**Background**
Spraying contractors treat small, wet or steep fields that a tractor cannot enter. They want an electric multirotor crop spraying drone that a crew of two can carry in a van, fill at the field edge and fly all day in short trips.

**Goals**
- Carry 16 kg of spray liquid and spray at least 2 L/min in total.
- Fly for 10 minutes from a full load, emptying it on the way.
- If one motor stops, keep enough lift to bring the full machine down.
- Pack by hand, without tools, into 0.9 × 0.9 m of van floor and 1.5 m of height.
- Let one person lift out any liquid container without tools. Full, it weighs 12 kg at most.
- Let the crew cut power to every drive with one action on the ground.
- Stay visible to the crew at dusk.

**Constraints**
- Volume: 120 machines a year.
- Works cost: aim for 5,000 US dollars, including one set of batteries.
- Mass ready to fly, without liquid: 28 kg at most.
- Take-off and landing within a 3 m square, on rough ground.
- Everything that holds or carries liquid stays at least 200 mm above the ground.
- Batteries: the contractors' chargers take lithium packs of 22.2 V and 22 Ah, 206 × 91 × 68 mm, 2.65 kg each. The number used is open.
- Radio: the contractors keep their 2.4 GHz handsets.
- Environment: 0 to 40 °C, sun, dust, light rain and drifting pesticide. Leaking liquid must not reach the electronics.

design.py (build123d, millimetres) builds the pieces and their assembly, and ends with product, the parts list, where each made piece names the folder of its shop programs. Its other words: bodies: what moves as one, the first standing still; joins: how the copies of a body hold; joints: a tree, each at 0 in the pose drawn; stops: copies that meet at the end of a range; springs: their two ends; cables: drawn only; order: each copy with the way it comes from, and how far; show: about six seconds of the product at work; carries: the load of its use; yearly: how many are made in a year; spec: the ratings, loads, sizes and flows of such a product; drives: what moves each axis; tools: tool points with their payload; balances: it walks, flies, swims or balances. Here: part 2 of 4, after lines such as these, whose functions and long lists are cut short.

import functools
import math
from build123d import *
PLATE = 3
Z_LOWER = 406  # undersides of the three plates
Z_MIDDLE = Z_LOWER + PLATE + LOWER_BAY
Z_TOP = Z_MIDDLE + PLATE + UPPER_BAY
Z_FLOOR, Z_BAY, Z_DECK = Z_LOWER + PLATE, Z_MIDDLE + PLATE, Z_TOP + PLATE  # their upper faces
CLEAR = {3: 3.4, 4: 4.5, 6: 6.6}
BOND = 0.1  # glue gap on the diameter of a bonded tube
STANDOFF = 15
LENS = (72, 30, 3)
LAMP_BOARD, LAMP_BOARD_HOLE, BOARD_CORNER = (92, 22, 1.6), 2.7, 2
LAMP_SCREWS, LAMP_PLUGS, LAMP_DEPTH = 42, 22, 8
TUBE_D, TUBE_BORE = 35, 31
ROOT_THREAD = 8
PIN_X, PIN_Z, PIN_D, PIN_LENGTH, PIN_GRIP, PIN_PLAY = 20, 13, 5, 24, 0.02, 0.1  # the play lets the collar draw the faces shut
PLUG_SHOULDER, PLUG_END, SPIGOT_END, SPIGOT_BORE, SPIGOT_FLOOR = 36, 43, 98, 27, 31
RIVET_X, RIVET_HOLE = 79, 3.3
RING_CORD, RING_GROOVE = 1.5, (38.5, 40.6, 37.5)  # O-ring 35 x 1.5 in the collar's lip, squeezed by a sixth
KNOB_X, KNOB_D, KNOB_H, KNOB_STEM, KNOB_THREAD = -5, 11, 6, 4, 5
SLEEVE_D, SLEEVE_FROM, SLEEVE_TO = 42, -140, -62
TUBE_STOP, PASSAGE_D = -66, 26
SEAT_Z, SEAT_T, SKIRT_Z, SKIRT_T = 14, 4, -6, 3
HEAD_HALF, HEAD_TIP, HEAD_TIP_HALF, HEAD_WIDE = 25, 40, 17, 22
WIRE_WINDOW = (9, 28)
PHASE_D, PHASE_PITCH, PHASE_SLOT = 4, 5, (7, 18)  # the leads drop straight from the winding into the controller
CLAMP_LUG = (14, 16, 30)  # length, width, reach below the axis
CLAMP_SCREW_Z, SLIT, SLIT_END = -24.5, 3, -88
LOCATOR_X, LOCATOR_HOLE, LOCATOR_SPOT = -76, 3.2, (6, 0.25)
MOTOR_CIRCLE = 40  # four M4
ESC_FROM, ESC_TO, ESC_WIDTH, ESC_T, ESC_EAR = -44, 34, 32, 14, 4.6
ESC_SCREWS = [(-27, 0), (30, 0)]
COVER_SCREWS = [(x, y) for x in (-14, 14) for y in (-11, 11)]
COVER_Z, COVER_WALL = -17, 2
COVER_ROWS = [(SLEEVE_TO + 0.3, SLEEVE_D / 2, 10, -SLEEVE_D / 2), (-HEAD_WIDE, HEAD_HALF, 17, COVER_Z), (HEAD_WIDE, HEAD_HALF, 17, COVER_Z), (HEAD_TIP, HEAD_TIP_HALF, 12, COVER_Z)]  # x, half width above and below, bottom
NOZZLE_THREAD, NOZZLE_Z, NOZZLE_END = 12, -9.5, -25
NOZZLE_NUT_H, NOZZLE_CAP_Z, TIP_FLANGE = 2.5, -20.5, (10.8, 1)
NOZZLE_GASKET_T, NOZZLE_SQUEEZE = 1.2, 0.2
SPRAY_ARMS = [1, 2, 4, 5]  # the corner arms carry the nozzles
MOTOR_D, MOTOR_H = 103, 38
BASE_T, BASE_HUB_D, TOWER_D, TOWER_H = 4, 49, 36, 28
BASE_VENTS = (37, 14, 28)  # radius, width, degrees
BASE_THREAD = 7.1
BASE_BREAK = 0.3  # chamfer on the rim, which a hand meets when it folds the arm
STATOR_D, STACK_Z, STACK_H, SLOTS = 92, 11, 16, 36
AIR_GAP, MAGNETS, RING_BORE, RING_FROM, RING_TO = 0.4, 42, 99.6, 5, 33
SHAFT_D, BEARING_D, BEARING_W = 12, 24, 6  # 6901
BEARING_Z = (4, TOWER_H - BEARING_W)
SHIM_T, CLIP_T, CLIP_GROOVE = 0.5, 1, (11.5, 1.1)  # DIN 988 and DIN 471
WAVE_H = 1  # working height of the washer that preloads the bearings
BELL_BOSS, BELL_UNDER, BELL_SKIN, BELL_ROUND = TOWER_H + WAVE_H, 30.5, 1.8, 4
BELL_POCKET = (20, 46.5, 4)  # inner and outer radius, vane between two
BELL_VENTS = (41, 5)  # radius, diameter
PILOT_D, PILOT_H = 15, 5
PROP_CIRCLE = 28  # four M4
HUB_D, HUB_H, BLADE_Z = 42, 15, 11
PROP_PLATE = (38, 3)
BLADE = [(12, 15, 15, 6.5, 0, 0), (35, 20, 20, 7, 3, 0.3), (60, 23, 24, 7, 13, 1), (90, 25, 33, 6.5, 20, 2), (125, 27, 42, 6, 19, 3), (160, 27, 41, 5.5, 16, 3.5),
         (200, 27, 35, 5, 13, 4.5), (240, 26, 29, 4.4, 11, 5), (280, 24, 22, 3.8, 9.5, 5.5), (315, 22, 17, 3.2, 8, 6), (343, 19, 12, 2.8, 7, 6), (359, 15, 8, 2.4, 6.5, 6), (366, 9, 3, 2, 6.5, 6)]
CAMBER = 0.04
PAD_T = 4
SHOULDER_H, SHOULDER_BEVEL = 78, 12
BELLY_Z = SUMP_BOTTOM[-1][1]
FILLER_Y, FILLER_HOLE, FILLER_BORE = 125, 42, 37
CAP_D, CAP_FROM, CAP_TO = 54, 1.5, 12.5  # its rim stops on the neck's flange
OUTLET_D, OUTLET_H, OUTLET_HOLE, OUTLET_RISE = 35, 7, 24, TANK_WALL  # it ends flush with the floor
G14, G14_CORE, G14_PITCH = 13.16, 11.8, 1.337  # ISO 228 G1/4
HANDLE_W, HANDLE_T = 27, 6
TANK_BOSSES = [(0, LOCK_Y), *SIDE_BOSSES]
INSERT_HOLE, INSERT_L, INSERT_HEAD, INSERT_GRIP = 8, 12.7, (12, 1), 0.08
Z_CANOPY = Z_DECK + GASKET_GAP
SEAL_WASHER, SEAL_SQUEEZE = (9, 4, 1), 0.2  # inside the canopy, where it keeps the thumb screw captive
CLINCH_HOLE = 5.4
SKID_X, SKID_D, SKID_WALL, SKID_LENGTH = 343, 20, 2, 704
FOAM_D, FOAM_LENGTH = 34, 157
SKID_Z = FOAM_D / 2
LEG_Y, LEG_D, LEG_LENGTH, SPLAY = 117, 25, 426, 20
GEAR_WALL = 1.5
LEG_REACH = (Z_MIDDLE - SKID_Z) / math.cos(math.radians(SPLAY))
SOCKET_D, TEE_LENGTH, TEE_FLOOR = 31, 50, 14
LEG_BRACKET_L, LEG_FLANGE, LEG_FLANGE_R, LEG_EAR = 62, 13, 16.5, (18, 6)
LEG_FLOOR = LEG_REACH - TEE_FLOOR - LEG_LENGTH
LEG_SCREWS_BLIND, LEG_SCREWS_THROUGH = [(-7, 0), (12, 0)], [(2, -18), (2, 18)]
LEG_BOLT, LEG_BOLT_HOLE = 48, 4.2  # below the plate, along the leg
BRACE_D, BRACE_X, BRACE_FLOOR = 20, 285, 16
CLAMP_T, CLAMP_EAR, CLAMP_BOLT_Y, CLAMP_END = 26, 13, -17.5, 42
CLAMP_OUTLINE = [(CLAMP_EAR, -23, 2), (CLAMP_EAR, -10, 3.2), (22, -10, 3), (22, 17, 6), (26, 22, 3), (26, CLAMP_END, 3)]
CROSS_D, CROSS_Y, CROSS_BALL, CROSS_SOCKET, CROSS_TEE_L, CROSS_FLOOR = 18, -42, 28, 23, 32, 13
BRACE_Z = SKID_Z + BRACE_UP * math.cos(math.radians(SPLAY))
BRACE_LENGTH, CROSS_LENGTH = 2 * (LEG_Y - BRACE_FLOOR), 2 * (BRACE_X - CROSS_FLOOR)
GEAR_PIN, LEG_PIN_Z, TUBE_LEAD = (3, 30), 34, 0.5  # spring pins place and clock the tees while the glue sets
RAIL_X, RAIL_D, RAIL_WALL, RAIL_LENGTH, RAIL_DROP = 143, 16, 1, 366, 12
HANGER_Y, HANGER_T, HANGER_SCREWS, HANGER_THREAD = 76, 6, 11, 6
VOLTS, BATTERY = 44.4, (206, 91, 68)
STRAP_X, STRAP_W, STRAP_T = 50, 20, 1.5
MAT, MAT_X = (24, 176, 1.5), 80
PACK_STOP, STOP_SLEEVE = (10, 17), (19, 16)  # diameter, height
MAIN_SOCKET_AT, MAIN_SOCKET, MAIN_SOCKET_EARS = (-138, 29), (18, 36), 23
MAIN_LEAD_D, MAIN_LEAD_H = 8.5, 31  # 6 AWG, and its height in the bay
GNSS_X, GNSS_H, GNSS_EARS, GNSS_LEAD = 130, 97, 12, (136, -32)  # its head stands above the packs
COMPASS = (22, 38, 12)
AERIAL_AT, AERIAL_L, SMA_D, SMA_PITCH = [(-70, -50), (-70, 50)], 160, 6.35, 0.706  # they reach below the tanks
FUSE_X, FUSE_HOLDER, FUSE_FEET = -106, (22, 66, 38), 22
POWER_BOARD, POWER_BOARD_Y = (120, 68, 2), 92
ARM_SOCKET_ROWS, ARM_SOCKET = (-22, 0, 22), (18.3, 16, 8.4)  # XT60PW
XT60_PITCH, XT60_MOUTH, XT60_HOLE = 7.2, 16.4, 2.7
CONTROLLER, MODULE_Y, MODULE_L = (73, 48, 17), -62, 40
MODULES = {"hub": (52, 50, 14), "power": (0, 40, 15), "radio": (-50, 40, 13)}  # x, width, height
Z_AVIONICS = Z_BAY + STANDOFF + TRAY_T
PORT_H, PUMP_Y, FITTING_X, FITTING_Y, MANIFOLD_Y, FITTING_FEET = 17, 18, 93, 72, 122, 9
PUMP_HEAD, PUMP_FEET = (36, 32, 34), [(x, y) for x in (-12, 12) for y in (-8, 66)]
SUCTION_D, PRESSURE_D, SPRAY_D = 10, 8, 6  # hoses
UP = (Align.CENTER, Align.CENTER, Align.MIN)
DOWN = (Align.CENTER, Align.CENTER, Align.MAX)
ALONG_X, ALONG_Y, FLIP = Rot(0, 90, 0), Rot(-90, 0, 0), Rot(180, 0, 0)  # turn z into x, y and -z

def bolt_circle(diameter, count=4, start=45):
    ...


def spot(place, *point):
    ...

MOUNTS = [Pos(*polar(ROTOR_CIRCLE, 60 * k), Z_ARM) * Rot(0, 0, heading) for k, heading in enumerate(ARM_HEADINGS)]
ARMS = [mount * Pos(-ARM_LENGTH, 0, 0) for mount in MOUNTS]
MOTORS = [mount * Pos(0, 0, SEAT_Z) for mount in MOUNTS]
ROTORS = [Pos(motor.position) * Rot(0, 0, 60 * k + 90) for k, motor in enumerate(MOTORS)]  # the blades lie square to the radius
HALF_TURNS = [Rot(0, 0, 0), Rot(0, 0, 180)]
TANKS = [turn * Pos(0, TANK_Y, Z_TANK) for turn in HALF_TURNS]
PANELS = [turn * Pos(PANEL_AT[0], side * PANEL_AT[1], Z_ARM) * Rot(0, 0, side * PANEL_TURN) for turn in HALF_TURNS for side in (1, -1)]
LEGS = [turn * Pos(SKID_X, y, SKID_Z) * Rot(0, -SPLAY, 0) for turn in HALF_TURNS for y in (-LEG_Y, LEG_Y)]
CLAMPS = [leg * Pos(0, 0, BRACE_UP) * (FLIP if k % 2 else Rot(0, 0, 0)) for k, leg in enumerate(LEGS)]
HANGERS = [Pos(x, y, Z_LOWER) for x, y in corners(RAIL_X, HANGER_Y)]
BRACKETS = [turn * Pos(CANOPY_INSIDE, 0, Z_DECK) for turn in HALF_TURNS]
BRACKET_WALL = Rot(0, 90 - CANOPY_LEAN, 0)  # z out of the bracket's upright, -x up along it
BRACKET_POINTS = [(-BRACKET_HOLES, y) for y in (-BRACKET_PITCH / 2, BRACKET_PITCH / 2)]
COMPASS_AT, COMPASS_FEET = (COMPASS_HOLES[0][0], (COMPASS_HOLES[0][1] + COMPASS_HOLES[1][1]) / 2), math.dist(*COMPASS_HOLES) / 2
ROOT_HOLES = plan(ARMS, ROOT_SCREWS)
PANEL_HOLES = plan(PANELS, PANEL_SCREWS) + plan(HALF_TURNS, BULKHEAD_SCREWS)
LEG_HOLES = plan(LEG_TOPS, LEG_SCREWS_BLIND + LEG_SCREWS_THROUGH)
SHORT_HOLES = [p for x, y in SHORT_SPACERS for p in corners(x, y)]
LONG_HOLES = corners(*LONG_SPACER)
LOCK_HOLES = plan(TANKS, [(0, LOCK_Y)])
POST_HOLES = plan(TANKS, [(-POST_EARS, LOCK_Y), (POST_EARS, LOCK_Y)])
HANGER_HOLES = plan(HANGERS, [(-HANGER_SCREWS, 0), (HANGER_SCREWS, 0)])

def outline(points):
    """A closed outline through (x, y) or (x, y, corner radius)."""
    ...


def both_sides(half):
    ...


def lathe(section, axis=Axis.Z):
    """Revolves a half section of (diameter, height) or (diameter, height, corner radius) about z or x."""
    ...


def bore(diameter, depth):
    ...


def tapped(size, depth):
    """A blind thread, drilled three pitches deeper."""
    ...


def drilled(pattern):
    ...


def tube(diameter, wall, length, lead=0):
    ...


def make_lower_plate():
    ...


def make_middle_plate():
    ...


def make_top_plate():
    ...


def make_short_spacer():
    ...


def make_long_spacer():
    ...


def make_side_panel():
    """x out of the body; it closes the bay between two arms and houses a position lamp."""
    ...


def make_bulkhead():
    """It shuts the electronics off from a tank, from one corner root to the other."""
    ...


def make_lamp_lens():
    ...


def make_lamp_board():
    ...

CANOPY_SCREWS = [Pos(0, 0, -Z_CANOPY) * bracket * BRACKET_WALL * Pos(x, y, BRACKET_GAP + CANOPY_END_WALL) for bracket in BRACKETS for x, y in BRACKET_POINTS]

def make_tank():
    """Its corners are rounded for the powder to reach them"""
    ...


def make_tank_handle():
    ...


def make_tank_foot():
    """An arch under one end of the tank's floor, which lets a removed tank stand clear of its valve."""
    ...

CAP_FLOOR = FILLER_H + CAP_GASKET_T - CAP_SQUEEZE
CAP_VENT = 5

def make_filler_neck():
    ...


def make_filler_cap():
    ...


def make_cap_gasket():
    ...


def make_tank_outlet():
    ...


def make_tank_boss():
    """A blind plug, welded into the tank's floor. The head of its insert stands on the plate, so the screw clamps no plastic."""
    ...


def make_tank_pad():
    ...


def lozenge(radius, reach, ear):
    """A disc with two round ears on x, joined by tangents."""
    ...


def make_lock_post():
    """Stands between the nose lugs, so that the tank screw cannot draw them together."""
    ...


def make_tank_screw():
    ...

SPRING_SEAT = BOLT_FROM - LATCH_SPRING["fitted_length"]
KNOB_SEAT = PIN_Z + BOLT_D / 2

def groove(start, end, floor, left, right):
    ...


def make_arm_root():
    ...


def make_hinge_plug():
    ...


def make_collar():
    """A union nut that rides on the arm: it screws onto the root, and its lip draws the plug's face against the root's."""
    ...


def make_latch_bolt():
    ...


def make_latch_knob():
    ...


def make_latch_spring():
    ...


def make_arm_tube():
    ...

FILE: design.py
# ================================================================ motor mount
HEAD = [(SLEEVE_TO, SLEEVE_D / 2), (-HEAD_WIDE, HEAD_HALF, 30), (HEAD_WIDE, HEAD_HALF, 15), (HEAD_TIP, HEAD_TIP_HALF)]
MOUNT_INSIDE = [(TUBE_D + 1.1, SLEEVE_FROM), (TUBE_D + 0.1, SLEEVE_FROM + 0.5), (TUBE_D + 0.1, TUBE_STOP), (PASSAGE_D, TUBE_STOP), (PASSAGE_D, SLEEVE_TO + 2)]
COUNTERSINK = 9  # ISO 10642 M4


def about_x(half):
    return [(x, -y, *rest) for x, y, *rest in half] + list(half[::-1])


def head_shape():
    return outline(about_x(HEAD))


def head_pocket():
    """Open at the tip, for air."""
    beyond = HEAD_TIP + 12
    inner = [(x, y - SKIRT_T) for x, y, *_ in HEAD]
    return outline(about_x([(*inner[0], 4.5), (*inner[1], 27), (*inner[2], 12), inner[3], (beyond, inner[3][1])]))


def wire_window():
    with BuildSketch() as shape:
        with Locations((SLEEVE_TO, 0)):
            RectangleRounded(*WIRE_WINDOW, 3.2, align=(Align.MIN, Align.CENTER))
    return shape.sketch


def phase_slot():
    with BuildSketch() as shape:
        with Locations((-BASE_VENTS[0], 0)):
            RectangleRounded(*PHASE_SLOT, 3.2)
    return shape.sketch


def lug_shape():
    """Seen along the arm: x is the mount's y, y its z."""
    _, width, reach = CLAMP_LUG
    with BuildSketch() as shape:
        Circle(SLEEVE_D / 2)
        add(outline(both_sides([(width / 2, -reach, 2), (width / 2, 0)])))
        fillet(shape.vertices().filter_by(lambda v: abs(abs(v.X) - width / 2) < 0.01 and v.Y > -SLEEVE_D / 2), 1.6)
    return shape.sketch


def slit_shape():
    with BuildSketch() as shape:
        with Locations((SLEEVE_FROM, 0)):
            SlotOverall(2 * (SLIT_END - SLEEVE_FROM), SLIT)
    return shape.sketch


def make_motor_mount():
    with BuildPart() as part:
        lathe([(0, SLEEVE_FROM), (SLEEVE_D, SLEEVE_FROM), (SLEEVE_D, SLEEVE_TO), (0, SLEEVE_TO)], Axis.X)
        extrude(Plane.YZ.offset(SLEEVE_FROM) * lug_shape(), CLAMP_LUG[0])
        extrude(Pos(0, 0, SKIRT_Z) * head_shape(), SEAT_Z - SKIRT_Z)
        extrude(Pos(0, 0, SKIRT_Z) * head_pocket(), SEAT_Z - SEAT_T - SKIRT_Z, mode=Mode.SUBTRACT)
        extrude(wire_window(), SEAT_Z, mode=Mode.SUBTRACT)
        extrude(phase_slot(), SEAT_Z, mode=Mode.SUBTRACT)
        revolve(Plane.ZX * outline([(0, SLEEVE_FROM), *[(d / 2, x) for d, x in MOUNT_INSIDE], (0, MOUNT_INSIDE[-1][1])]), Axis.X, mode=Mode.SUBTRACT)
        extrude(slit_shape(), -SLEEVE_D, mode=Mode.SUBTRACT)
        with Locations(Pos(SLEEVE_FROM + CLAMP_LUG[0] / 2, 0, CLAMP_SCREW_Z) * ALONG_Y):
            Cylinder(CLEAR[4] / 2, CLAMP_LUG[1], align=UP, mode=Mode.SUBTRACT)
            bore(4, CLAMP_LUG[1])
        with Locations(Pos(LOCATOR_X, 0, -SLEEVE_D / 2) * FLIP):
            bore(*LOCATOR_SPOT)
            bore(3, SLEEVE_D / 4)
        with Locations(*[Pos(x, y, SEAT_Z - SEAT_T) * FLIP for x, y in bolt_circle(MOTOR_CIRCLE)]):
            CounterSinkHole(CLEAR[4] / 2, COUNTERSINK / 2, SEAT_T, 90)
        with Locations(*[(x, y, SEAT_Z) for x, y in ESC_SCREWS]):
            bore(3, SEAT_T)
    return part.part


def cover_body(wall=0):
    """A trough of sloping sides; with wall, the room inside it."""
    sections = []
    for x, above, below, bottom in COVER_ROWS:
        lean = (above - below) / (SKIRT_Z - bottom)
        thick = wall * math.hypot(1, lean)
        sections.append(Plane.YZ.offset(x) * outline(both_sides([(below + wall * lean - thick, bottom + wall), (above - thick, SKIRT_Z)])))
    with BuildPart() as part:
        loft(sections, ruled=True)
    return part.part


def make_mount_cover():
    with BuildPart() as part:
        add(cover_body())
        add(cover_body(COVER_WALL), mode=Mode.SUBTRACT)
        with Locations(*[(x, y, COVER_Z) for x, y in COVER_SCREWS]):
            Cylinder(3.6, SEAT_Z - SEAT_T - ESC_T - COVER_Z, align=UP)
        extrude(wire_window(), -SLEEVE_D, mode=Mode.SUBTRACT)
        drilled({CLEAR[3]: COVER_SCREWS, NOZZLE_THREAD + 0.5: [(0, 0)]})
    return part.part


# ================================================================ motor and propeller
SHOULDER_BORE, BEARING_SEAT = BEARING_D - 3, BEARING_D - 0.01  # M7
BASE_OUTSIDE = [(MOTOR_D - 7.4, 0), (MOTOR_D - 1, 3.2), (MOTOR_D - 1, BASE_T - BASE_BREAK), (MOTOR_D - 1 - 2 * BASE_BREAK, BASE_T), (BASE_HUB_D, BASE_T), (BASE_HUB_D, STACK_Z),
                (TOWER_D - 0.05, STACK_Z), (TOWER_D - 0.05, TOWER_H - 0.5), (TOWER_D - 1.05, TOWER_H)]
BASE_LOWER_SEAT = [(BEARING_D + 1, 0), (BEARING_SEAT, 0.5), (BEARING_SEAT, BEARING_Z[0] + BEARING_W), (SHOULDER_BORE, BEARING_Z[0] + BEARING_W)]
BASE_UPPER_SEAT = [(BEARING_D + 0.6, TOWER_H), (BEARING_SEAT, TOWER_H - 0.3), (BEARING_SEAT, BEARING_Z[1]), (SHOULDER_BORE, BEARING_Z[1])]
BELL_OUTSIDE = [(PILOT_D + 0.5, BELL_BOSS), (PILOT_D + 0.5, BELL_UNDER), (RING_BORE - 0.85, BELL_UNDER), (RING_BORE - 0.05, BELL_UNDER + 0.4), (RING_BORE - 0.05, RING_TO), (MOTOR_D, RING_TO), (MOTOR_D, MOTOR_H, BELL_ROUND)]
CLIP_Z = BEARING_Z[0] - SHIM_T - CLIP_T
GROOVE_Z = (CLIP_Z + CLIP_T - CLIP_GROOVE[1], CLIP_Z + CLIP_T)
JOURNAL = SHAFT_D - 0.01  # g6: it slides through the bearings, which are pressed into the base first
SHAFT_OUTSIDE = [(SHAFT_D - 0.8, 0.6), (JOURNAL, 1), (JOURNAL, TOWER_H + 0.3), (SHAFT_D + 0.04, BELL_BOSS - 0.2), (SHAFT_D + 0.04, MOTOR_H), (PILOT_D, MOTOR_H), (PILOT_D, MOTOR_H + PILOT_H - 0.5), (PILOT_D - 1, MOTOR_H + PILOT_H)]


def base_openings():
    """Vents; the phase leads leave by the inboard one, 7 inside the magnets."""
    radius, width, span = BASE_VENTS
    with BuildSketch() as shape:
        for k in range(6):
            SlotArc(Edge.make_circle(radius, start_angle=60 * k - span / 2, end_angle=60 * k + span / 2), width)
    return shape.sketch


def make_motor_base():
    with BuildPart() as part:
        lathe(BASE_OUTSIDE + BASE_UPPER_SEAT + BASE_LOWER_SEAT[::-1])
        extrude(base_openings(), BASE_T, mode=Mode.SUBTRACT)
        with Locations(*[Pos(x, y) * FLIP for x, y in bolt_circle(MOTOR_CIRCLE)]):
            tapped(4, BASE_THREAD)
    return part.part


def bell_pockets():
    """The vanes between them fan the air out through the vents."""
    inner, outer, vane = BELL_POCKET
    with BuildSketch() as shape:
        Circle(outer)
        Circle(inner, mode=Mode.SUBTRACT)
        for angle in (30, 90, 150):
            Rectangle(MOTOR_D, vane, rotation=angle, mode=Mode.SUBTRACT)
        fillet(shape.vertices().filter_by(lambda v: abs(v.Y) > 0.01), 4.5)
    return shape.sketch


def make_motor_bell():
    with BuildPart() as part:
        lathe([(SHAFT_D, BELL_BOSS), *BELL_OUTSIDE, (SHAFT_D + 1, MOTOR_H), (SHAFT_D, MOTOR_H - 0.5)])
        extrude(Pos(0, 0, BELL_UNDER) * bell_pockets(), MOTOR_H - BELL_SKIN - BELL_UNDER, mode=Mode.SUBTRACT)
        drilled({4: bolt_circle(PROP_CIRCLE), BELL_VENTS[1]: bolt_circle(2 * BELL_VENTS[0], 6, 0)})
    return part.part


def make_motor_shaft():
    with BuildPart() as part:
        lathe([(0, SHAFT_OUTSIDE[0][1]), *SHAFT_OUTSIDE[:2], *groove(*GROOVE_Z, CLIP_GROOVE[0], JOURNAL, JOURNAL), *SHAFT_OUTSIDE[2:], (0, SHAFT_OUTSIDE[-1][1])])
    return part.part


def camber_line(row, share):
    """(y, z) of the blade's middle line, share 0 at the leading edge and 1 at the trailing edge. The blade on +x leads with +y."""
    _, ahead, behind, _, angle, rise = row
    y = ahead - share * (ahead + behind)
    arch = CAMBER * (ahead + behind) * min(angle / 6, 1) * 4 * share * (1 - share)
    return y, BLADE_Z + rise + y * math.tan(math.radians(angle)) + arch


def blade_section(row, hand):
    points = []
    for k in range(16):
        turn = math.radians(90 + k * 22.5)
        y, z = camber_line(row, (1 - math.cos(turn)) / 2)
        points.append((row[0], hand * y, z + row[3] / 2 * math.sin(turn) * (0.94 + 0.3 * math.cos(turn) * min(row[4] / 13, 1))))
    return Wire([Edge.make_spline(points, periodic=True, parameters=list(range(17)))])


@functools.cache
def propeller(hand):
    """A catalogue propeller: woven carbon skins on a foam core, solid at the hub, sold balanced."""
    blade = Solid.make_loft([blade_section(row, hand) for row in BLADE])
    with BuildPart() as part:
        lathe([(0, 0), (HUB_D - 0.8, 0), (HUB_D, BLADE_Z), (HUB_D - 0.4, HUB_H), (0, HUB_H)])
        with PolarLocations(0, 2):
            add(blade)
        drilled({PILOT_D + 0.05: [(0, 0)], CLEAR[4]: bolt_circle(PROP_CIRCLE)})
    return part.part


def make_propeller_ccw():
    return propeller(1)


def make_propeller_cw():
    return propeller(-1)


def make_propeller_plate():
    with BuildPart() as part:
        Cylinder(PROP_PLATE[0] / 2, PROP_PLATE[1], align=UP)
        drilled({CLEAR[4]: bolt_circle(PROP_CIRCLE), 10: [(0, 0)]})
    return part.part


# ================================================================ landing gear
TEE_PINS = [ALONG_X, Pos(0, 0, LEG_PIN_Z) * ALONG_Y]  # through the ball, through the socket
SKID_PINS = [Pos(0, 0, SKID_LENGTH / 2 + y) * ALONG_X for y in (-LEG_Y, LEG_Y)]
LEG_PIN, BRACE_PIN = Pos(0, 0, -TEE_FLOOR) * TEE_PINS[1], Pos(0, 0, CROSS_Y + LEG_Y - BRACE_FLOOR) * ALONG_Y


def pinned(*places):
    with Locations(*places):
        Hole(GEAR_PIN[0] / 2)


def socket_mouth(diameter, mouth, floor):
    lead = math.copysign(0.5, floor - mouth)
    return [(diameter + BOND + 1, mouth), (diameter + BOND, mouth + lead), (diameter + BOND, floor), (0, floor)]


def make_leg_bracket():
    """z up the leg, from where its axis meets the plate."""
    face = Rot(0, SPLAY, 0)
    with BuildPart() as part:
        lathe([(0, -LEG_FLANGE), (SOCKET_D, -LEG_FLANGE), (SOCKET_D, 0.5 - LEG_BRACKET_L), (SOCKET_D - 1, -LEG_BRACKET_L), *socket_mouth(LEG_D, -LEG_BRACKET_L, -LEG_FLOOR)])
        extrude(leg_flange(), LEG_FLANGE, both=True)
        split(bisect_by=Plane(face), keep=Keep.BOTTOM)
        with Locations(*[face * Pos(*p) for p in LEG_SCREWS_BLIND]):
            tapped(4, ROOT_THREAD)
        with Locations(*[face * Pos(*p) for p in LEG_SCREWS_THROUGH]):
            bore(4, LEG_FLANGE + 4)
        with Locations(Pos(0, 0, -LEG_BOLT) * ALONG_Y):
            Hole(LEG_BOLT_HOLE / 2)
    return part.part


def leg_flange():
    return Rot(0, 0, 90) * lozenge(LEG_FLANGE_R, *LEG_EAR)


def make_leg():
    with BuildPart() as part:
        add(tube(LEG_D, GEAR_WALL, LEG_LENGTH))
        with Locations(Pos(0, 0, LEG_REACH - LEG_BOLT - TEE_FLOOR) * ALONG_Y):
            Hole(LEG_BOLT_HOLE / 2)
        pinned(LEG_PIN)
    return part.part


def tee(ball, socket, length, floor, branch, through, pins):
    """A socket along z on a ball that the through tube crosses along y."""
    with BuildPart() as part:
        Sphere(ball / 2)
        lathe([(0, 0), (socket, 0), (socket, length - 0.5), (socket - 1, length), (0, length)])
        revolve(Plane.XZ * outline([(0, length), *[(d / 2, z) for d, z in socket_mouth(branch, length, floor)]]), Axis.Z, mode=Mode.SUBTRACT)
        with Locations(ALONG_Y):
            Hole((through + BOND) / 2)
        pinned(*pins)
    return part.part


def make_skid_tee():
    return tee(SOCKET_D, SOCKET_D, TEE_LENGTH, TEE_FLOOR, LEG_D, SKID_D, TEE_PINS)


def make_cross_tee():
    return tee(CROSS_BALL, CROSS_SOCKET, CROSS_TEE_L, CROSS_FLOOR, CROSS_D, BRACE_D, TEE_PINS[:1])


def make_skid():
    with BuildPart() as part:
        add(tube(SKID_D, SKID_WALL, SKID_LENGTH, TUBE_LEAD))
        pinned(*SKID_PINS)
    return part.part


def make_skid_sleeve():
    return tube(FOAM_D, (FOAM_D - SKID_D) / 2, FOAM_LENGTH)


def make_brace():
    with BuildPart() as part:
        add(tube(BRACE_D, GEAR_WALL, BRACE_LENGTH, TUBE_LEAD))
        pinned(BRACE_PIN)
    return part.part


def make_cross_tube():
    return tube(CROSS_D, GEAR_WALL, CROSS_LENGTH)


def make_rail():
    return tube(RAIL_D, RAIL_WALL, RAIL_LENGTH, TUBE_LEAD)


def clamp_shape():
    return outline(both_sides(CLAMP_OUTLINE))


def make_brace_clamp():
    with BuildPart() as part:
        extrude(clamp_shape(), CLAMP_T / 2, both=True)
        Hole((LEG_D + 0.1) / 2)
        Box(SLIT, CLAMP_END, 2 * CLAMP_T, align=(Align.CENTER, Align.MAX, Align.CENTER), mode=Mode.SUBTRACT)
        with Locations(Pos(0, CLAMP_END, 0) * ALONG_Y):
            bore(BRACE_D + 0.1, CLAMP_END - BRACE_FLOOR)
        with Locations(Pos(0, CLAMP_BOLT_Y, 0) * ALONG_X):
            Hole(CLEAR[4] / 2)
    return part.part


def hanger_shape():
    """The plate's underside is y = 0."""
    half = HANGER_SCREWS + 4
    return outline(both_sides([(5, -RAIL_DROP - RAIL_D / 2 - 3, 6), (half, -RAIL_DROP - 2, 6), (half, 0, 1)]))


def make_rail_hanger():
    with BuildPart() as part:
        extrude(hanger_shape(), HANGER_T / 2, both=True)
        with Locations((0, -RAIL_DROP)):
            Hole((RAIL_D + BOND) / 2)
        with Locations(*[Pos(x, 0, 0) * ALONG_Y for x in (-HANGER_SCREWS, HANGER_SCREWS)]):
            tapped(3, HANGER_THREAD)
    return part.part


# ================================================================ standard parts
def socket_head(across, top, depth):
    with BuildSketch(Plane.XY.offset(top)) as key:
        RegularPolygon(across / 2, 6, major_radius=False)
    extrude(key.sketch, -depth, mode=Mode.SUBTRACT)


def shank(size, length):
    return [(0, -length), (0.78 * size, -length), (size, 0.12 * size - length)]


@functools.cache
def button_screw(size, length):
    head, high, key = {3: (5.7, 1.65, 2), 4: (7.6, 2.2, 2.5)}[size]  # ISO 7380
    with BuildPart() as part:
        lathe([*shank(size, length), (size, 0), (head, 0), (head, 0.15 * high), (0.8 * head, 0.7 * high), (0.45 * head, high), (0, high)])
        socket_head(key, high, 0.6 * high)
    return part.part


def cap_screw(length):
    with BuildPart() as part:  # ISO 4762 M4
        lathe([*shank(4, length), (4, 0), (7, 0), (7, 3.6), (6.3, 4), (0, 4)])
        socket_head(3, 4, 2.2)
    return part.part


def thumb_screw(size, length):
    head, high, rim = 4 * size, {4: 9.5, 6: 15}[size], {4: 3.5, 6: 5}[size]  # DIN 464
    with BuildPart() as part:
        lathe([*shank(size, length), (size, 0), (2 * size, 0), (2 * size, high - rim), (head, high - rim), (head, high - 0.5), (head - 1, high), (0, high)])
    return part.part


def make_gear_pin():
    """Centred on its middle, closed to the size of its hole."""
    diameter, length = GEAR_PIN
    with BuildPart() as part:
        lathe([(diameter - 1.2, -length / 2), (diameter - 0.4, -length / 2), (diameter, 0.6 - length / 2), (diameter, length / 2 - 0.6), (diameter - 0.4, length / 2), (diameter - 1.2, length / 2)])
        Box(diameter, 0.3, length, align=(Align.MIN, Align.CENTER, Align.CENTER), mode=Mode.SUBTRACT)
    return part.part


def thin_nut(size, across, high):
    with BuildPart() as part:
        with BuildSketch():
            RegularPolygon(across / 2, 6, major_radius=False)
        extrude(amount=high)
        Hole(size / 2)
    return part.part


def make_pack_stop():
    return tube(PACK_STOP[0], (PACK_STOP[0] - 4.3) / 2, PACK_STOP[1])


def make_wave_washer():
    return tube(15.8, 1.8, WAVE_H)


def countersunk_screw(length):
    with BuildPart() as part:  # ISO 10642 M4
        lathe([*shank(4, length), (4, -2.48), (8.96, 0), (0, 0)])
        socket_head(2.5, 0, 1.8)
    return part.part


def tapping_screw(size, length):
    with BuildPart() as part:
        lathe([(0, -length), (0.2 * size, -length), (size, 0.8 * size - length), (size, 0), (1.9 * size, 0), (1.9 * size, 0.48 * size), (1.25 * size, 0.83 * size), (0, 0.83 * size)])
    return part.part


WASHER_T = 0.8


def make_washer():
    return tube(9, (9 - 4.3) / 2, WASHER_T)  # ISO 7089 M4


def make_lock_nut():
    with BuildPart() as part:  # ISO 10511 M4
        with BuildSketch():
            RegularPolygon(3.5, 6, major_radius=False)
        extrude(amount=3.2)
        lathe([(0, 3.2), (6.6, 3.2), (5.6, 5), (0, 5)])
        Hole(2)
    return part.part


def make_clinch_nut():
    with BuildPart() as part:
        lathe([(4, -0.9), (CLINCH_HOLE, -0.9), (CLINCH_HOLE, 0), (7.9, 0), (7.9, 2), (4, 2)])
    return part.part


def make_standoff():
    return tube(6, 1.5, STANDOFF)


def grommet(hole, inside, flange):
    """For a plate whose upper face is z = 0."""
    with BuildPart() as part:
        lathe([(inside, 2, 0.4), (flange, 2, 0.8), (flange, 0), (hole, 0), (hole, -PLATE), (flange, -PLATE), (flange, -PLATE - 2, 0.8), (inside, -PLATE - 2, 0.4)])
    return part.part


def make_hinge_pin():
    with BuildPart() as part:
        Cylinder(PIN_D / 2, PIN_LENGTH, align=UP)
        chamfer(part.edges().filter_by(GeomType.CIRCLE), 0.5)
    return part.part


def make_blind_rivet():
    """As set, with the rest of its mandrel."""
    size, back = RIVET_HOLE - 0.1, (SPIGOT_BORE - TUBE_D) / 2 - 0.05
    with BuildPart() as part:
        lathe([(0, back - 4), (3, back - 4), (4.6, back - 1.3), (size, back), (size, 0), (6.7, 0), (6.7, 0.45), (4.3, 1.1), (2, 1.3), (2, 0.4), (0, 0.4)])
    return part.part


def make_collar_ring():
    with BuildPart() as part:
        Torus((TUBE_D + RING_CORD) / 2, RING_CORD / 2)
    return part.part


def make_tank_insert():
    (head, head_t), body = INSERT_HEAD, INSERT_HOLE + INSERT_GRIP
    with BuildPart() as part:  # its knurl is melted into the boss
        lathe([(6, 0), (head, 0), (head, head_t), (body, head_t), (body, INSERT_L - 0.5), (body - 0.6, INSERT_L), (6, INSERT_L)])
    return part.part


RACE, BALL = 17.6, 3.2  # pitch circle and balls of a 6901


def make_bearing_inner():
    with BuildPart() as part:
        add(tube(15.8, (15.8 - SHAFT_D) / 2, BEARING_W))
        with Locations((0, 0, BEARING_W / 2)):
            Torus(RACE / 2, BALL / 2 + 0.04, mode=Mode.SUBTRACT)
    return part.part


def make_bearing_outer():
    with BuildPart() as part:  # with its balls and seals
        lathe([(15.9, 0.3), (20.6, 0.3), (20.6, 0), (BEARING_D, 0), (BEARING_D, BEARING_W), (20.6, BEARING_W), (20.6, BEARING_W - 0.3), (15.9, BEARING_W - 0.3)])
        with Locations((0, 0, BEARING_W / 2)):
            Torus(RACE / 2, BALL / 2)
    return part.part


def make_sealing_washer():
    outside, hole, thickness = SEAL_WASHER
    return tube(outside, (outside - hole) / 2, thickness)


def make_shim():
    return tube(18, 2.95, SHIM_T)


def make_circlip():
    inner, lug, width, gap = CLIP_GROOVE[0] / 2, 3.3, 1.8, 3.3
    with BuildPart() as part:
        with BuildSketch():
            with Locations((0, 0.2 * width)):
                Circle(inner + 0.8 * width)
            with Locations((0, -0.6 * inner)):
                Rectangle(gap + 2 * lug, inner + lug, align=(Align.CENTER, Align.MAX))
            Circle(inner + lug, mode=Mode.INTERSECT)
            Circle(inner, mode=Mode.SUBTRACT)
            Rectangle(gap, 2 * inner, align=(Align.CENTER, Align.MAX), mode=Mode.SUBTRACT)
            with Locations((-gap, -6.5), (gap, -6.5)):
                Circle(0.85, mode=Mode.SUBTRACT)
        extrude(amount=CLIP_T)
    return part.part


# ================================================================ bought units
TOOTH, TOOTH_ROOT, COIL = 2.4, 28, (30, 43, 4.8, 2.5)  # coil: from, to, width, overhang


def make_stator_stack():
    with BuildPart() as part:
        with BuildSketch(Plane.XY.offset(STACK_Z)):
            Circle(STATOR_D / 2)
            Circle(STATOR_D / 2 - 2, mode=Mode.SUBTRACT)
            with PolarLocations(STATOR_D / 2, SLOTS, 180 / SLOTS):
                Rectangle(6, 2, mode=Mode.SUBTRACT)
            with PolarLocations(TOOTH_ROOT - 1, SLOTS):
                Rectangle(STATOR_D / 2 - TOOTH_ROOT, TOOTH, align=(Align.MIN, Align.CENTER))
            Circle(TOOTH_ROOT)
            Circle(TOWER_D / 2, mode=Mode.SUBTRACT)
        extrude(amount=STACK_H)
    return part.part


def make_stator_winding():
    start, end, width, overhang = COIL
    with BuildPart() as part:
        with BuildSketch(Plane.XY.offset(STACK_Z - overhang)):
            with PolarLocations((start + end) / 2, SLOTS):
                Rectangle(end - start, width)
        extrude(amount=STACK_H + 2 * overhang)
        lathe([(2 * start - 2, STACK_Z - overhang), (2 * start + 4, STACK_Z - overhang), (2 * start + 4, STACK_Z - 1), (2 * start - 2, STACK_Z - 1)])
        with BuildSketch(Plane.XY.offset(STACK_Z)):
            with PolarLocations((start + end) / 2, SLOTS):
                Rectangle(end - start + 1, TOOTH)
        extrude(amount=STACK_H, mode=Mode.SUBTRACT)
    return part.part


def make_magnet_ring():
    face = STATOR_D / 2 + AIR_GAP
    with BuildPart() as part:
        lathe([(RING_BORE, RING_FROM), (MOTOR_D - 1, RING_FROM), (MOTOR_D, RING_FROM + 0.5), (MOTOR_D, RING_TO), (RING_BORE, RING_TO)])
        with BuildSketch(Plane.XY.offset(STACK_Z)):
            with PolarLocations(face, MAGNETS):
                Rectangle(RING_BORE / 2 - face + 0.3, 5.6, align=(Align.MIN, Align.CENTER))
        extrude(amount=STACK_H)
    return part.part


ESC_TOP = SEAT_Z - SEAT_T


def make_speed_controller():
    """Potted in an aluminium case that lies against the motor's seat."""
    with BuildPart() as part:
        with BuildSketch(Plane.XY.offset(ESC_TOP)):
            with Locations(((ESC_FROM + ESC_TO) / 2, 0)):
                RectangleRounded(ESC_TO - ESC_FROM, ESC_WIDTH, 4)
        extrude(amount=-ESC_T)
        with Locations(*[Pos(x, y, ESC_TOP - ESC_T) * FLIP for x, y in ESC_SCREWS]):
            bore(6.6, ESC_T - ESC_EAR)
            bore(CLEAR[3], ESC_T)
        with Locations(*[Pos(x, y, ESC_TOP - ESC_T) * FLIP for x, y in COVER_SCREWS]):
            bore(3, 8)
        with Locations(*[(-BASE_VENTS[0], k * PHASE_PITCH, ESC_TOP) for k in (-1, 0, 1)]):
            bore(PHASE_D, 6)  # bullet sockets
    return part.part


NOZZLE_INLET = -22
TIP_Z = NOZZLE_END - NOZZLE_GASKET_T + NOZZLE_SQUEEZE


def make_nozzle_body():
    floor = COVER_Z + COVER_WALL
    with BuildPart() as part:
        with Locations((0, 0, floor)):
            Cylinder(8, 10.5, align=UP)
            Cylinder(NOZZLE_THREAD / 2, floor - NOZZLE_END, align=DOWN)
        with Locations(Pos(NOZZLE_INLET, 0, NOZZLE_Z) * ALONG_X):
            Cylinder(5, 38, align=UP)  # push-in inlet, and the anti-drip valve opposite
            Cylinder(3, 12, align=UP, mode=Mode.SUBTRACT)
            Cylinder(2, 2 - NOZZLE_INLET, align=UP, mode=Mode.SUBTRACT)
        with Locations((0, 0, NOZZLE_Z + 1)):
            bore(4.4, 20)
    return part.part


def make_nozzle_gasket():
    return tube(TIP_FLANGE[0], 3, NOZZLE_GASKET_T)


def make_nozzle_tip():
    """Turned by its flats until the fan, along y, lies across the track; then the cap is tightened."""
    flange, thick = TIP_FLANGE
    with BuildPart() as part:
        lathe([(4.4, 0), (flange, 0), (flange, -thick), (7, -thick), (7, -5.5), (1.2, -5.5), (1.2, -3.5), (4.4, -2)])
        with Locations((0, 0, -5.5)):
            Box(1.4, 12, 2.4, mode=Mode.SUBTRACT)
            with GridLocations(10, 0, 2, 1):
                Box(4, 12, 5, mode=Mode.SUBTRACT)
    return part.part


def make_nozzle_cap():
    floor = TIP_Z - TIP_FLANGE[1] - NOZZLE_CAP_Z
    with BuildPart() as part:
        lathe([(NOZZLE_THREAD, 0), (17, 0), (17, floor - 0.5), (15, floor - 1.5), (7.3, floor - 1.5), (7.3, floor), (NOZZLE_THREAD, floor)])
    return part.part


VALVE_HEX, VALVE_NIPPLE, ELBOW_AXIS, ELBOW_REACH = 4, (12, 14), 21, 30


def make_tank_valve():
    """The tank's half of the coupling. Its poppet, undrawn, is held open by the elbow and shuts when that is unlatched."""
    nipple, end = VALVE_NIPPLE
    with BuildPart() as part:
        with BuildSketch():
            RegularPolygon(8.5, 6, major_radius=False)
        extrude(amount=VALVE_HEX)
        lathe([(0, -7), (G14 - 1.6, -7), (G14, -6.2), (G14, VALVE_HEX), (nipple, VALVE_HEX), (nipple, end), (0, end)])
        Hole(3.2)
    return part.part


def make_outlet_elbow():
    nipple, end = VALVE_NIPPLE
    with BuildPart() as part:
        lathe([(0, VALVE_HEX), (20, VALVE_HEX), (20, ELBOW_AXIS + 9, 5), (0, ELBOW_AXIS + 9)])
        with Locations((-9, 0, VALVE_HEX + 4)):
            Box(10, 12, 6)  # thumb latch
        with Locations(Pos(0, 0, ELBOW_AXIS) * ALONG_X):
            Cylinder(8, ELBOW_REACH, align=UP)
            Cylinder(3, ELBOW_REACH, align=UP, mode=Mode.SUBTRACT)
        with Locations(Pos(ELBOW_REACH, 0, ELBOW_AXIS) * ALONG_X):
            bore(SUCTION_D, 14)
        for diameter, top in ((nipple, end), (6.4, ELBOW_AXIS + 3.5)):
            with Locations((0, 0, top)):
                bore(diameter, top)
    return part.part


def make_vent_valve():
    """z = 0 is the cap's top. Its bill lets air in and keeps the liquid from slopping out."""
    wall = CAP_FLOOR - CAP_TO
    with BuildPart() as part:
        lathe([(3, 0.6), (8, 0.6), (8, 0), (CAP_VENT, 0), (CAP_VENT, wall), (CAP_VENT + 1.2, wall), (4.4, wall - 2), (1.2, wall - 7), (0, wall - 7), (0, wall - 6), (3, wall - 2)])
    return part.part


PUMP_PORT, PUMP_BACK, PORT_GRIP = 24, 82, 10


def make_pump_case():
    """Valve head at the origin with the inlet at -x, motor along y."""
    width, length, high = PUMP_HEAD
    axis = Pos(0, 0, PORT_H) * ALONG_Y
    with BuildPart() as part:
        with BuildSketch(Plane.XZ):
            with Locations((0, high / 2)):
                RectangleRounded(width, high, 3)
        extrude(amount=length / 2, both=True)
        with Locations(axis):
            Cylinder(high / 2 - 1, PUMP_BACK, align=UP)
        with Locations((0, PUMP_FEET[1][1])):
            Box(width, 10, 10, align=UP)
        for angle, hose in ((180, SUCTION_D), (0, PRESSURE_D)):
            with Locations(Pos(0, 0, PORT_H) * Rot(0, 0, angle) * ALONG_X * Pos(0, 0, PUMP_PORT)):
                Cylinder(hose / 2 + 3, PORT_GRIP, align=DOWN)
                bore(hose, PORT_GRIP)
                bore(5, PUMP_PORT)
        with Locations((0, 0, high)):
            bore(12, 2)  # the screw that sets the bypass
        for diameter, start, end in ((6.04, 10, PUMP_BACK - 3), (22, 34, PUMP_BACK - 10), (18, 18, 28)):
            with Locations(axis * Pos(0, 0, end)):
                bore(diameter, end - start)
        with Locations(axis * Pos(0, 0, PUMP_BACK)):
            bore(4, 3)  # breather
        with Locations(*[Pos(*p) * FLIP for p in PUMP_FEET]):
            bore(3, 7)
    return part.part


def make_pump_rotor():
    """Along z: shaft, magnet rotor and the eccentric that works the diaphragm from its dry side."""
    with BuildPart() as part:
        lathe([(0, 10.05), (6, 10.05), (6, 35), (21, 35), (21, PUMP_BACK - 11), (6, PUMP_BACK - 11), (6, PUMP_BACK - 3.05), (0, PUMP_BACK - 3.05)])
        with Locations((1.5, 0, 19)):
            Cylinder(6.5, 8, align=UP)
    return part.part


FITTING_REACH, FITTING_H = 24, 28

def fitting(ports):
    """A body with two M3 threads in its underside, and push-in ports as (direction, hose)."""
    with BuildPart() as part:
        with BuildSketch():
            RectangleRounded(22, 30, 4)
        extrude(amount=FITTING_H)
        for angle, hose in ports:
            with Locations(Pos(0, 0, PORT_H) * Rot(0, 0, angle) * ALONG_X * Pos(0, 0, FITTING_REACH)):
                Cylinder(hose / 2 + 3, FITTING_REACH - 8, align=DOWN)
                bore(hose, PORT_GRIP)
                bore(hose - 3, FITTING_REACH)
        with Locations((0, 0, PORT_H + 5)):
            bore(10, 10)
        with Locations(*[Pos(0, y) * FLIP for y in (-FITTING_FEET, FITTING_FEET)]):
            bore(3, 8)
    return part.part


def make_strainer():
    """Its bowl looks out of the open side of the lower bay and unscrews by hand."""
    with BuildPart() as part:
        add(fitting([(90, SUCTION_D), (270, SUCTION_D)]))
        with Locations(Pos(-11, 0, PORT_H - 2) * ALONG_X):
            Cylinder(10.5, 36, align=DOWN)
        fillet(part.faces().sort_by(Axis.X)[0].edges(), 4)
        with Locations(Pos(-3, 0, PORT_H - 2) * ALONG_X):
            bore(14, 41)
    return part.part


def make_flow_meter():
    return fitting([(90, PRESSURE_D), (270, PRESSURE_D)])


def make_manifold():
    return fitting([(270, PRESSURE_D), (0, SPRAY_D), (180, SPRAY_D)])


def make_battery():
    with BuildPart() as part:
        Box(*BATTERY, align=UP)
        fillet(part.edges(), 4)
    return part.part


def make_battery_strap():
    high = BATTERY[2] + MAT[2] + PLATE
    with BuildPart() as part:
        with BuildSketch(Plane.YZ):
            with Locations((0, high / 2)):
                RectangleRounded(2 * (BATTERY[1] + 0.5 + STRAP_T), high + 2 * STRAP_T, 2.5)
                RectangleRounded(2 * (BATTERY[1] + 0.5), high, 1, mode=Mode.SUBTRACT)
            with Locations((0, high + STRAP_T)):
                Rectangle(60, STRAP_T, align=(Align.CENTER, Align.MIN))  # the hook-and-loop lap
        extrude(amount=STRAP_W / 2, both=True)
    return part.part


MAIN_POLES, MAIN_SOCKET_H, MAIN_PLUG_H, PLUG_GRIP = 9, (Z_BAY + MAIN_LEAD_H - 7 - Z_DECK, 14), 18, 0.04


def make_main_socket():
    with BuildPart() as part:
        with BuildSketch(Plane.XY.offset(MAIN_SOCKET_H[0])):
            RectangleRounded(*MAIN_SOCKET, 3)
        extrude(amount=MAIN_SOCKET_H[1] - MAIN_SOCKET_H[0])
        with BuildSketch():
            RectangleRounded(MAIN_SOCKET[0] + 2, 2 * MAIN_SOCKET_EARS + 9, 4)
        extrude(amount=6)
        extrude(Pos(0, 0, MAIN_SOCKET_H[1]) * keyed(MAIN_SOCKET[0] - 3, MAIN_SOCKET[1] - 3), -10, mode=Mode.SUBTRACT)
        drilled({3: [(0, -MAIN_SOCKET_EARS), (0, MAIN_SOCKET_EARS)]})
        with Locations(*[Pos(0, side * MAIN_POLES, Z_BAY + MAIN_LEAD_H - Z_DECK) * ALONG_X for side in (1, -1)]):
            Hole(MAIN_LEAD_D / 2)  # the leads enter from either side
    return part.part


def keyed(width, length):
    """The outline of a polarised plug: two corners are cut off."""
    return outline(both_sides([(width / 2, -length / 2), (width / 2, length / 2 - width / 3), (width / 6, length / 2)]))


def make_main_plug():
    with BuildPart() as part:
        with BuildSketch():
            RectangleRounded(*MAIN_SOCKET, 3)
        extrude(amount=MAIN_PLUG_H)
        extrude(keyed(MAIN_SOCKET[0] - 3 + PLUG_GRIP, MAIN_SOCKET[1] - 3), -9.5)
    return part.part


def make_isolator_key():
    """A plug whose poles are bridged, with an eye to pull it by."""
    with BuildPart() as part:
        add(make_main_plug())
        with BuildSketch(Plane.YZ):
            with Locations((0, MAIN_PLUG_H + 8)):
                RectangleRounded(MAIN_SOCKET[1] - 4, 28, 10)
                with Locations((0, 2)):
                    SlotOverall(22, 15, mode=Mode.SUBTRACT)
        extrude(amount=3, both=True)
    return part.part


def make_fuse_holder():
    with BuildPart() as part:
        with BuildSketch():
            RectangleRounded(*FUSE_HOLDER[:2], 4)
        extrude(amount=FUSE_HOLDER[2])
        chamfer(part.edges().group_by(Axis.Z)[-1], 2)
        with Locations(*[Pos(8 - FUSE_HOLDER[0] / 2, side * (MAIN_SOCKET_AT[1] - MAIN_POLES), MAIN_LEAD_H) * ALONG_X for side in (1, -1)]):
            bore(MAIN_LEAD_D, 8)
        with Locations(*[Pos(0, side * FUSE_FEET) * FLIP for side in (1, -1)]):
            bore(4, 8)
    return part.part


LEAD_PLUG_L = 12


def make_arm_socket():
    length, width, high = ARM_SOCKET
    with BuildPart() as part:
        Box(length, width, high, align=(Align.MAX, Align.CENTER, Align.MIN))
        extrude(Pos(0, 0, high / 2) * ALONG_X * keyed(high - 2, width - 2), -8, mode=Mode.SUBTRACT)
        with Locations(*[(-XT60_MOUTH, side * XT60_PITCH / 2) for side in (1, -1)]):
            Cylinder(XT60_HOLE / 2 - 0.1, POWER_BOARD[2] + 1, align=DOWN)
    return part.part


def make_arm_lead_plug():
    _, width, high = ARM_SOCKET
    with BuildPart() as part:
        Box(LEAD_PLUG_L, width, high - 0.4, align=(Align.MIN, Align.CENTER, Align.CENTER))
        fillet(part.edges().filter_by(Axis.X), 1.5)
        extrude(ALONG_X * keyed(high - 2 + PLUG_GRIP, width - 2), -7.5)
    return part.part


PORT_PITCH, FLANK_PITCH, PORT_DEPTH = 12, 28, 3


def module(length, width, height, flanks=False):
    """A cased module with three plain sockets in each end, and if wanted in each flank."""
    with BuildPart() as part:
        with BuildSketch():
            RectangleRounded(length, width, 3)
        extrude(amount=height)
        chamfer(part.edges().group_by(Axis.Z)[-1], 1)
        with Locations((0, 0, height / 2)):
            with GridLocations(length, PORT_PITCH, 2, 3):
                Box(2 * PORT_DEPTH, 9, 5, mode=Mode.SUBTRACT)
            if flanks:
                with GridLocations(FLANK_PITCH, width, 3, 2):
                    Box(7, 2 * PORT_DEPTH, 5, mode=Mode.SUBTRACT)
    return part.part


def make_flight_controller():
    return module(*CONTROLLER, flanks=True)


def side_module(name):
    return module(MODULE_L, *MODULES[name][1:])


def make_gnss():
    with BuildPart() as part:
        extrude(Rot(0, 0, 90) * lozenge(9, GNSS_EARS, 4.5), 7)
        lathe([(0, 0), (10, 0), (10, GNSS_H - 18), (48, GNSS_H - 14), (48, GNSS_H, 6), (0, GNSS_H)])
        with Locations(*[Pos(0, y) * FLIP for y in (-GNSS_EARS, GNSS_EARS)]):
            bore(3, 7)
    return part.part


def make_compass():
    with BuildPart() as part:
        with BuildSketch():
            RectangleRounded(*COMPASS[:2], 4)
        extrude(amount=COMPASS[2])
        chamfer(part.edges().group_by(Axis.Z)[-1], 1)
        with Locations(*[Pos(0, y) * FLIP for y in (-COMPASS_FEET, COMPASS_FEET)]):
            bore(3, 7)
    return part.part


def make_aerial():
    """A dipole whip on an SMA bulkhead socket; z = 0 is the plate's underside."""
    with BuildPart() as part:
        lathe([(0, -AERIAL_L), (7, -AERIAL_L, 3), (10, -30), (10, 0), (SMA_D, 0), (SMA_D, 9), (4, 9), (4, 13), (0, 13)])
    return part.part


# ================================================================ assembly
def at(points, z, turn=Rot(0, 0, 0)):
    return [Pos(x, y, z) * turn for x, y in points]


def each(places, *inner):
    return [place * step for place in places for step in inner]


LENS_PLANE = Location(Plane.YZ)
SPRAY_MOUNTS = [MOUNTS[k] for k in SPRAY_ARMS]
TRAY_PLACE = Pos(0, 0, Z_DECK)
Z_TRAY = Z_DECK + PLATE
Z_PACKS = Z_TRAY + MAT[2]
ELBOWS = each(TANKS, Pos(0, 0, BELLY_Z - OUTLET_H) * Rot(0, 0, -90) * FLIP)
MODULE_PLACES = {name: Pos(x, MODULE_Y, Z_AVIONICS) * Rot(0, 0, 90) for name, (x, *_) in MODULES.items()}
CANOPY_SEATS = each([Pos(0, 0, Z_CANOPY)], *CANOPY_SCREWS)
LEG_SEATS = each(LEGS, *[Pos(0, side * SOCKET_D / 2, LEG_REACH - LEG_BOLT) * Rot(-90 * side, 0, 0) for side in (-1, 1)])  # under the bolt's head, under its nut
CLAMP_SEATS = each(CLAMPS, *[Pos(side * CLAMP_EAR, CLAMP_BOLT_Y, 0) * Rot(0, 90 * side, 0) for side in (1, -1)])
ON_WASHER = Pos(0, 0, WASHER_T)
SKIDS = each(HALF_TURNS, Pos(SKID_X, 0, SKID_Z) * Rot(0, -SPLAY, 0) * ALONG_Y)
CROSS_TEES = [Pos(side * BRACE_X, CROSS_Y, BRACE_Z) * Rot(0, -90 * side, 0) for side in (1, -1)]
GEAR_PINS = each(LEGS, *TEE_PINS) + each(CROSS_TEES, TEE_PINS[0])
NOZZLE_TIPS = [Pos(spot(mount, 0, 0, TIP_Z)) * Rot(0, 0, 90) for mount in SPRAY_MOUNTS]  # every fan lies across the track
PEGS = each([BRACKETS[0] * BRACKET_WALL], *at(BRACKET_POINTS, 0))

if __name__ == "__main__":
    def copies(piece, places):
        return [place * piece for place in places]

    m3, m4 = functools.partial(button_screw, 3), functools.partial(button_screw, 4)
    assembly = Compound(children=[
        Pos(0, 0, Z_MIDDLE) * make_middle_plate(),  # Middle plate-1
        Pos(0, 0, Z_LOWER) * make_lower_plate(),  # Lower plate-1
        Pos(0, 0, Z_TOP) * make_top_plate(),  # Top plate-1
        *copies(make_short_spacer(), at(SHORT_HOLES, Z_FLOOR)),  # Short spacer
        *copies(m4(10), at(SHORT_HOLES, Z_LOWER, FLIP) + at(SHORT_HOLES, Z_BAY)),  # Spacer screw
        *copies(make_long_spacer(), at(LONG_HOLES, Z_BAY)),  # Long spacer
        *copies(m4(10), at(LONG_HOLES, Z_MIDDLE, FLIP)),  # Spacer screw
        *copies(make_side_panel(), PANELS),  # Side panel
        *copies(make_bulkhead(), each(HALF_TURNS, Pos(0, 0, Z_BAY))),  # Bulkhead
        *copies(make_lamp_lens(), each(PANELS, LENS_PLANE * Pos(0, 0, -LENS[2]))),  # Lamp lens
        *copies(make_lamp_board(), each(PANELS, LENS_PLANE * Pos(0, 0, -LAMP_DEPTH - LAMP_BOARD[2]))),  # Lamp board
        *copies(tapping_screw(2.2, 6.5), each(PANELS, *[LENS_PLANE * Pos(x, 0, -LAMP_DEPTH - LAMP_BOARD[2]) * FLIP for x in (-LAMP_SCREWS, LAMP_SCREWS)])),  # Lamp screw
        *copies(tapping_screw(2.9, 13), at(PANEL_HOLES, Z_MIDDLE, FLIP) + at(PANEL_HOLES, Z_DECK)),  # Panel screw
        # arms
        *copies(make_arm_root(), ARMS),  # Arm root
        *copies(m4(10), at(ROOT_HOLES, Z_MIDDLE, FLIP) + at(ROOT_HOLES, Z_DECK)),  # Root screw
        *copies(make_hinge_pin(), each(ARMS, Pos(PIN_X, -PIN_LENGTH / 2, PIN_Z) * ALONG_Y)),  # Hinge pin
        *copies(make_hinge_plug(), ARMS),  # Hinge plug
        *copies(make_collar(), ARMS),  # Collar
        *copies(make_collar_ring(), each(ARMS, Pos(sum(RING_GROOVE[:2]) / 2, 0, 0) * ALONG_X)),  # Collar ring
        *copies(make_latch_bolt(), each(ARMS, Pos(0, 0, PIN_Z))),  # Latch bolt
        *copies(make_latch_knob(), each(ARMS, Pos(KNOB_X, 0, KNOB_SEAT))),  # Latch knob
        *copies(make_latch_spring(), each(ARMS, Pos(SPRING_SEAT, 0, PIN_Z) * ALONG_X)),  # Latch spring
        *copies(make_arm_tube(), each(ARMS, Pos(PLUG_END, 0, 0))),  # Arm tube
        *copies(make_blind_rivet(), each(ARMS, *[Pos(RIVET_X, side * TUBE_D / 2, 0) * Rot(-90 * side, 0, 0) for side in (1, -1)])),  # Rivet
        *copies(make_motor_mount(), MOUNTS),  # Motor mount
        *copies(cap_screw(16), each(MOUNTS, Pos(SLEEVE_FROM + CLAMP_LUG[0] / 2, CLAMP_LUG[1] / 2, CLAMP_SCREW_Z) * ALONG_Y)),  # Clamp screw
        *copies(m3(5), each(MOUNTS, Pos(LOCATOR_X, 0, LOCATOR_SPOT[1] - SLEEVE_D / 2) * FLIP)),  # Locating screw
        *copies(make_speed_controller(), MOUNTS),  # Speed controller
        *copies(m3(8), each(MOUNTS, *at(ESC_SCREWS, ESC_TOP - ESC_EAR, FLIP))),  # Controller screw
        *copies(make_mount_cover(), MOUNTS),  # Mount cover
        *copies(m3(20), each(MOUNTS, *at(COVER_SCREWS, COVER_Z, FLIP))),  # Cover screw
        *copies(make_nozzle_body(), SPRAY_MOUNTS),  # Nozzle body
        *copies(thin_nut(NOZZLE_THREAD, 15, NOZZLE_NUT_H), each(SPRAY_MOUNTS, Pos(0, 0, COVER_Z) * FLIP)),  # Nozzle nut
        *copies(make_nozzle_gasket(), each(SPRAY_MOUNTS, Pos(0, 0, TIP_Z))),  # Nozzle gasket
        *copies(make_nozzle_tip(), NOZZLE_TIPS),  # Nozzle tip
        *copies(make_nozzle_cap(), each(SPRAY_MOUNTS, Pos(0, 0, NOZZLE_CAP_Z))),  # Nozzle cap
        # motors and propellers
        *copies(make_motor_base(), MOTORS),  # Motor base
        *copies(countersunk_screw(10), each(MOUNTS, *at(bolt_circle(MOTOR_CIRCLE), ESC_TOP, FLIP))),  # Motor screw
        *copies(make_stator_stack(), MOTORS),  # Stator stack
        *copies(make_stator_winding(), MOTORS),  # Stator winding
        *copies(make_bearing_outer(), each(MOTORS, *[Pos(0, 0, z) for z in BEARING_Z])),  # Bearing outer ring
        *copies(make_bearing_inner(), each(MOTORS, *[Pos(0, 0, z) for z in BEARING_Z])),  # Bearing inner ring
        *copies(make_motor_shaft(), ROTORS),  # Motor shaft
        *copies(make_motor_bell(), ROTORS),  # Motor bell
        *copies(make_magnet_ring(), ROTORS),  # Magnet ring
        *copies(make_wave_washer(), each(ROTORS, Pos(0, 0, TOWER_H))),  # Wave washer
        *copies(make_shim(), each(ROTORS, Pos(0, 0, CLIP_Z + CLIP_T))),  # Shim
        *copies(make_circlip(), each(ROTORS, Pos(0, 0, CLIP_Z))),  # Circlip
        *copies(make_propeller_cw(), each(ROTORS[0::2], Pos(0, 0, MOTOR_H))),  # Propeller CW
        *copies(make_propeller_ccw(), each(ROTORS[1::2], Pos(0, 0, MOTOR_H))),  # Propeller CCW
        *copies(make_propeller_plate(), each(ROTORS, Pos(0, 0, MOTOR_H + HUB_H))),  # Propeller plate
        *copies(m4(25), each(ROTORS, *at(bolt_circle(PROP_CIRCLE), MOTOR_H + HUB_H + PROP_PLATE[1]))),  # Propeller screw
        # landing gear
        *copies(make_leg_bracket(), each(LEGS, Pos(0, 0, LEG_REACH))),  # Leg bracket
        *copies(m4(10), at(LEG_HOLES, Z_BAY)),  # Bracket screw
        *copies(make_leg(), each(LEGS, Pos(0, 0, TEE_FLOOR))),  # Leg
        *copies(make_washer(), LEG_SEATS + CLAMP_SEATS),  # Washer
        *copies(cap_screw(40), each(LEG_SEATS[0::2], ON_WASHER)),  # Leg bolt
        *copies(make_lock_nut(), each((LEG_SEATS + CLAMP_SEATS)[1::2], ON_WASHER)),  # Lock nut
        *copies(make_skid_tee(), LEGS),  # Skid tee
        *copies(make_skid(), each(SKIDS, Pos(0, 0, -SKID_LENGTH / 2))),  # Skid
        *copies(make_skid_sleeve(), each(SKIDS, Pos(0, 0, -SKID_LENGTH / 2), Pos(0, 0, SKID_LENGTH / 2 - FOAM_LENGTH))),  # Skid sleeve
        *copies(make_brace_clamp(), CLAMPS),  # Brace clamp
        *copies(cap_screw(35), each(CLAMP_SEATS[0::2], ON_WASHER)),  # Brace bolt
        *copies(make_brace(), [Pos(side * BRACE_X, BRACE_FLOOR - LEG_Y, BRACE_Z) * ALONG_Y for side in (1, -1)]),  # Brace
        *copies(make_cross_tee(), CROSS_TEES),  # Cross tee
        *copies(make_gear_pin(), GEAR_PINS),  # Gear pin
        Pos(-CROSS_LENGTH / 2, CROSS_Y, BRACE_Z) * ALONG_X * make_cross_tube(),  # Cross tube-1
        *copies(make_rail_hanger(), each(HANGERS, Rot(90, 0, 0))),  # Rail hanger
        *copies(m3(8), at(HANGER_HOLES, Z_FLOOR)),  # Hanger screw
        *copies(make_rail(), [Pos(side * RAIL_X, -RAIL_LENGTH / 2, Z_LOWER - RAIL_DROP) * ALONG_Y for side in (1, -1)]),  # Rail
        # tanks and plumbing
        *copies(make_tank(), TANKS),  # Tank
        *copies(make_tank_handle(), each(TANKS, Pos(-HANDLE_W / 2, 0, SHOULDER_H) * LENS_PLANE)),  # Tank handle
        *copies(make_tank_foot(), each(TANKS, *HALF_TURNS)),  # Tank foot
        *copies(make_filler_neck(), each(TANKS, Pos(0, FILLER_Y, SHOULDER_H))),  # Filler neck
        *copies(make_filler_cap(), each(TANKS, Pos(0, FILLER_Y, SHOULDER_H))),  # Filler cap
        *copies(make_cap_gasket(), each(TANKS, Pos(0, FILLER_Y, SHOULDER_H + CAP_FLOOR) * FLIP)),  # Cap gasket
        *copies(make_tank_outlet(), each(TANKS, Pos(0, 0, BELLY_Z))),  # Tank outlet
        *copies(make_tank_valve(), ELBOWS),  # Tank valve
        *copies(make_vent_valve(), each(TANKS, Pos(0, FILLER_Y, SHOULDER_H + CAP_TO))),  # Vent valve
        *copies(make_outlet_elbow(), ELBOWS),  # Outlet elbow
        *copies(make_tank_boss(), each(TANKS, *at(TANK_BOSSES, 0))),  # Tank boss
        *copies(make_tank_insert(), each(TANKS, *at(TANK_BOSSES, -PAD_T))),  # Tank insert
        *copies(make_tank_pad(), each(TANKS, Pos(0, 0, -PAD_T))),  # Tank pad
        *copies(make_lock_post(), at(LOCK_HOLES, Z_FLOOR)),  # Lock post
        *copies(m4(12), at(POST_HOLES, Z_LOWER, FLIP)),  # Post screw
        *copies(make_tank_screw(), at(LOCK_HOLES, Z_LOWER)),  # Tank screw
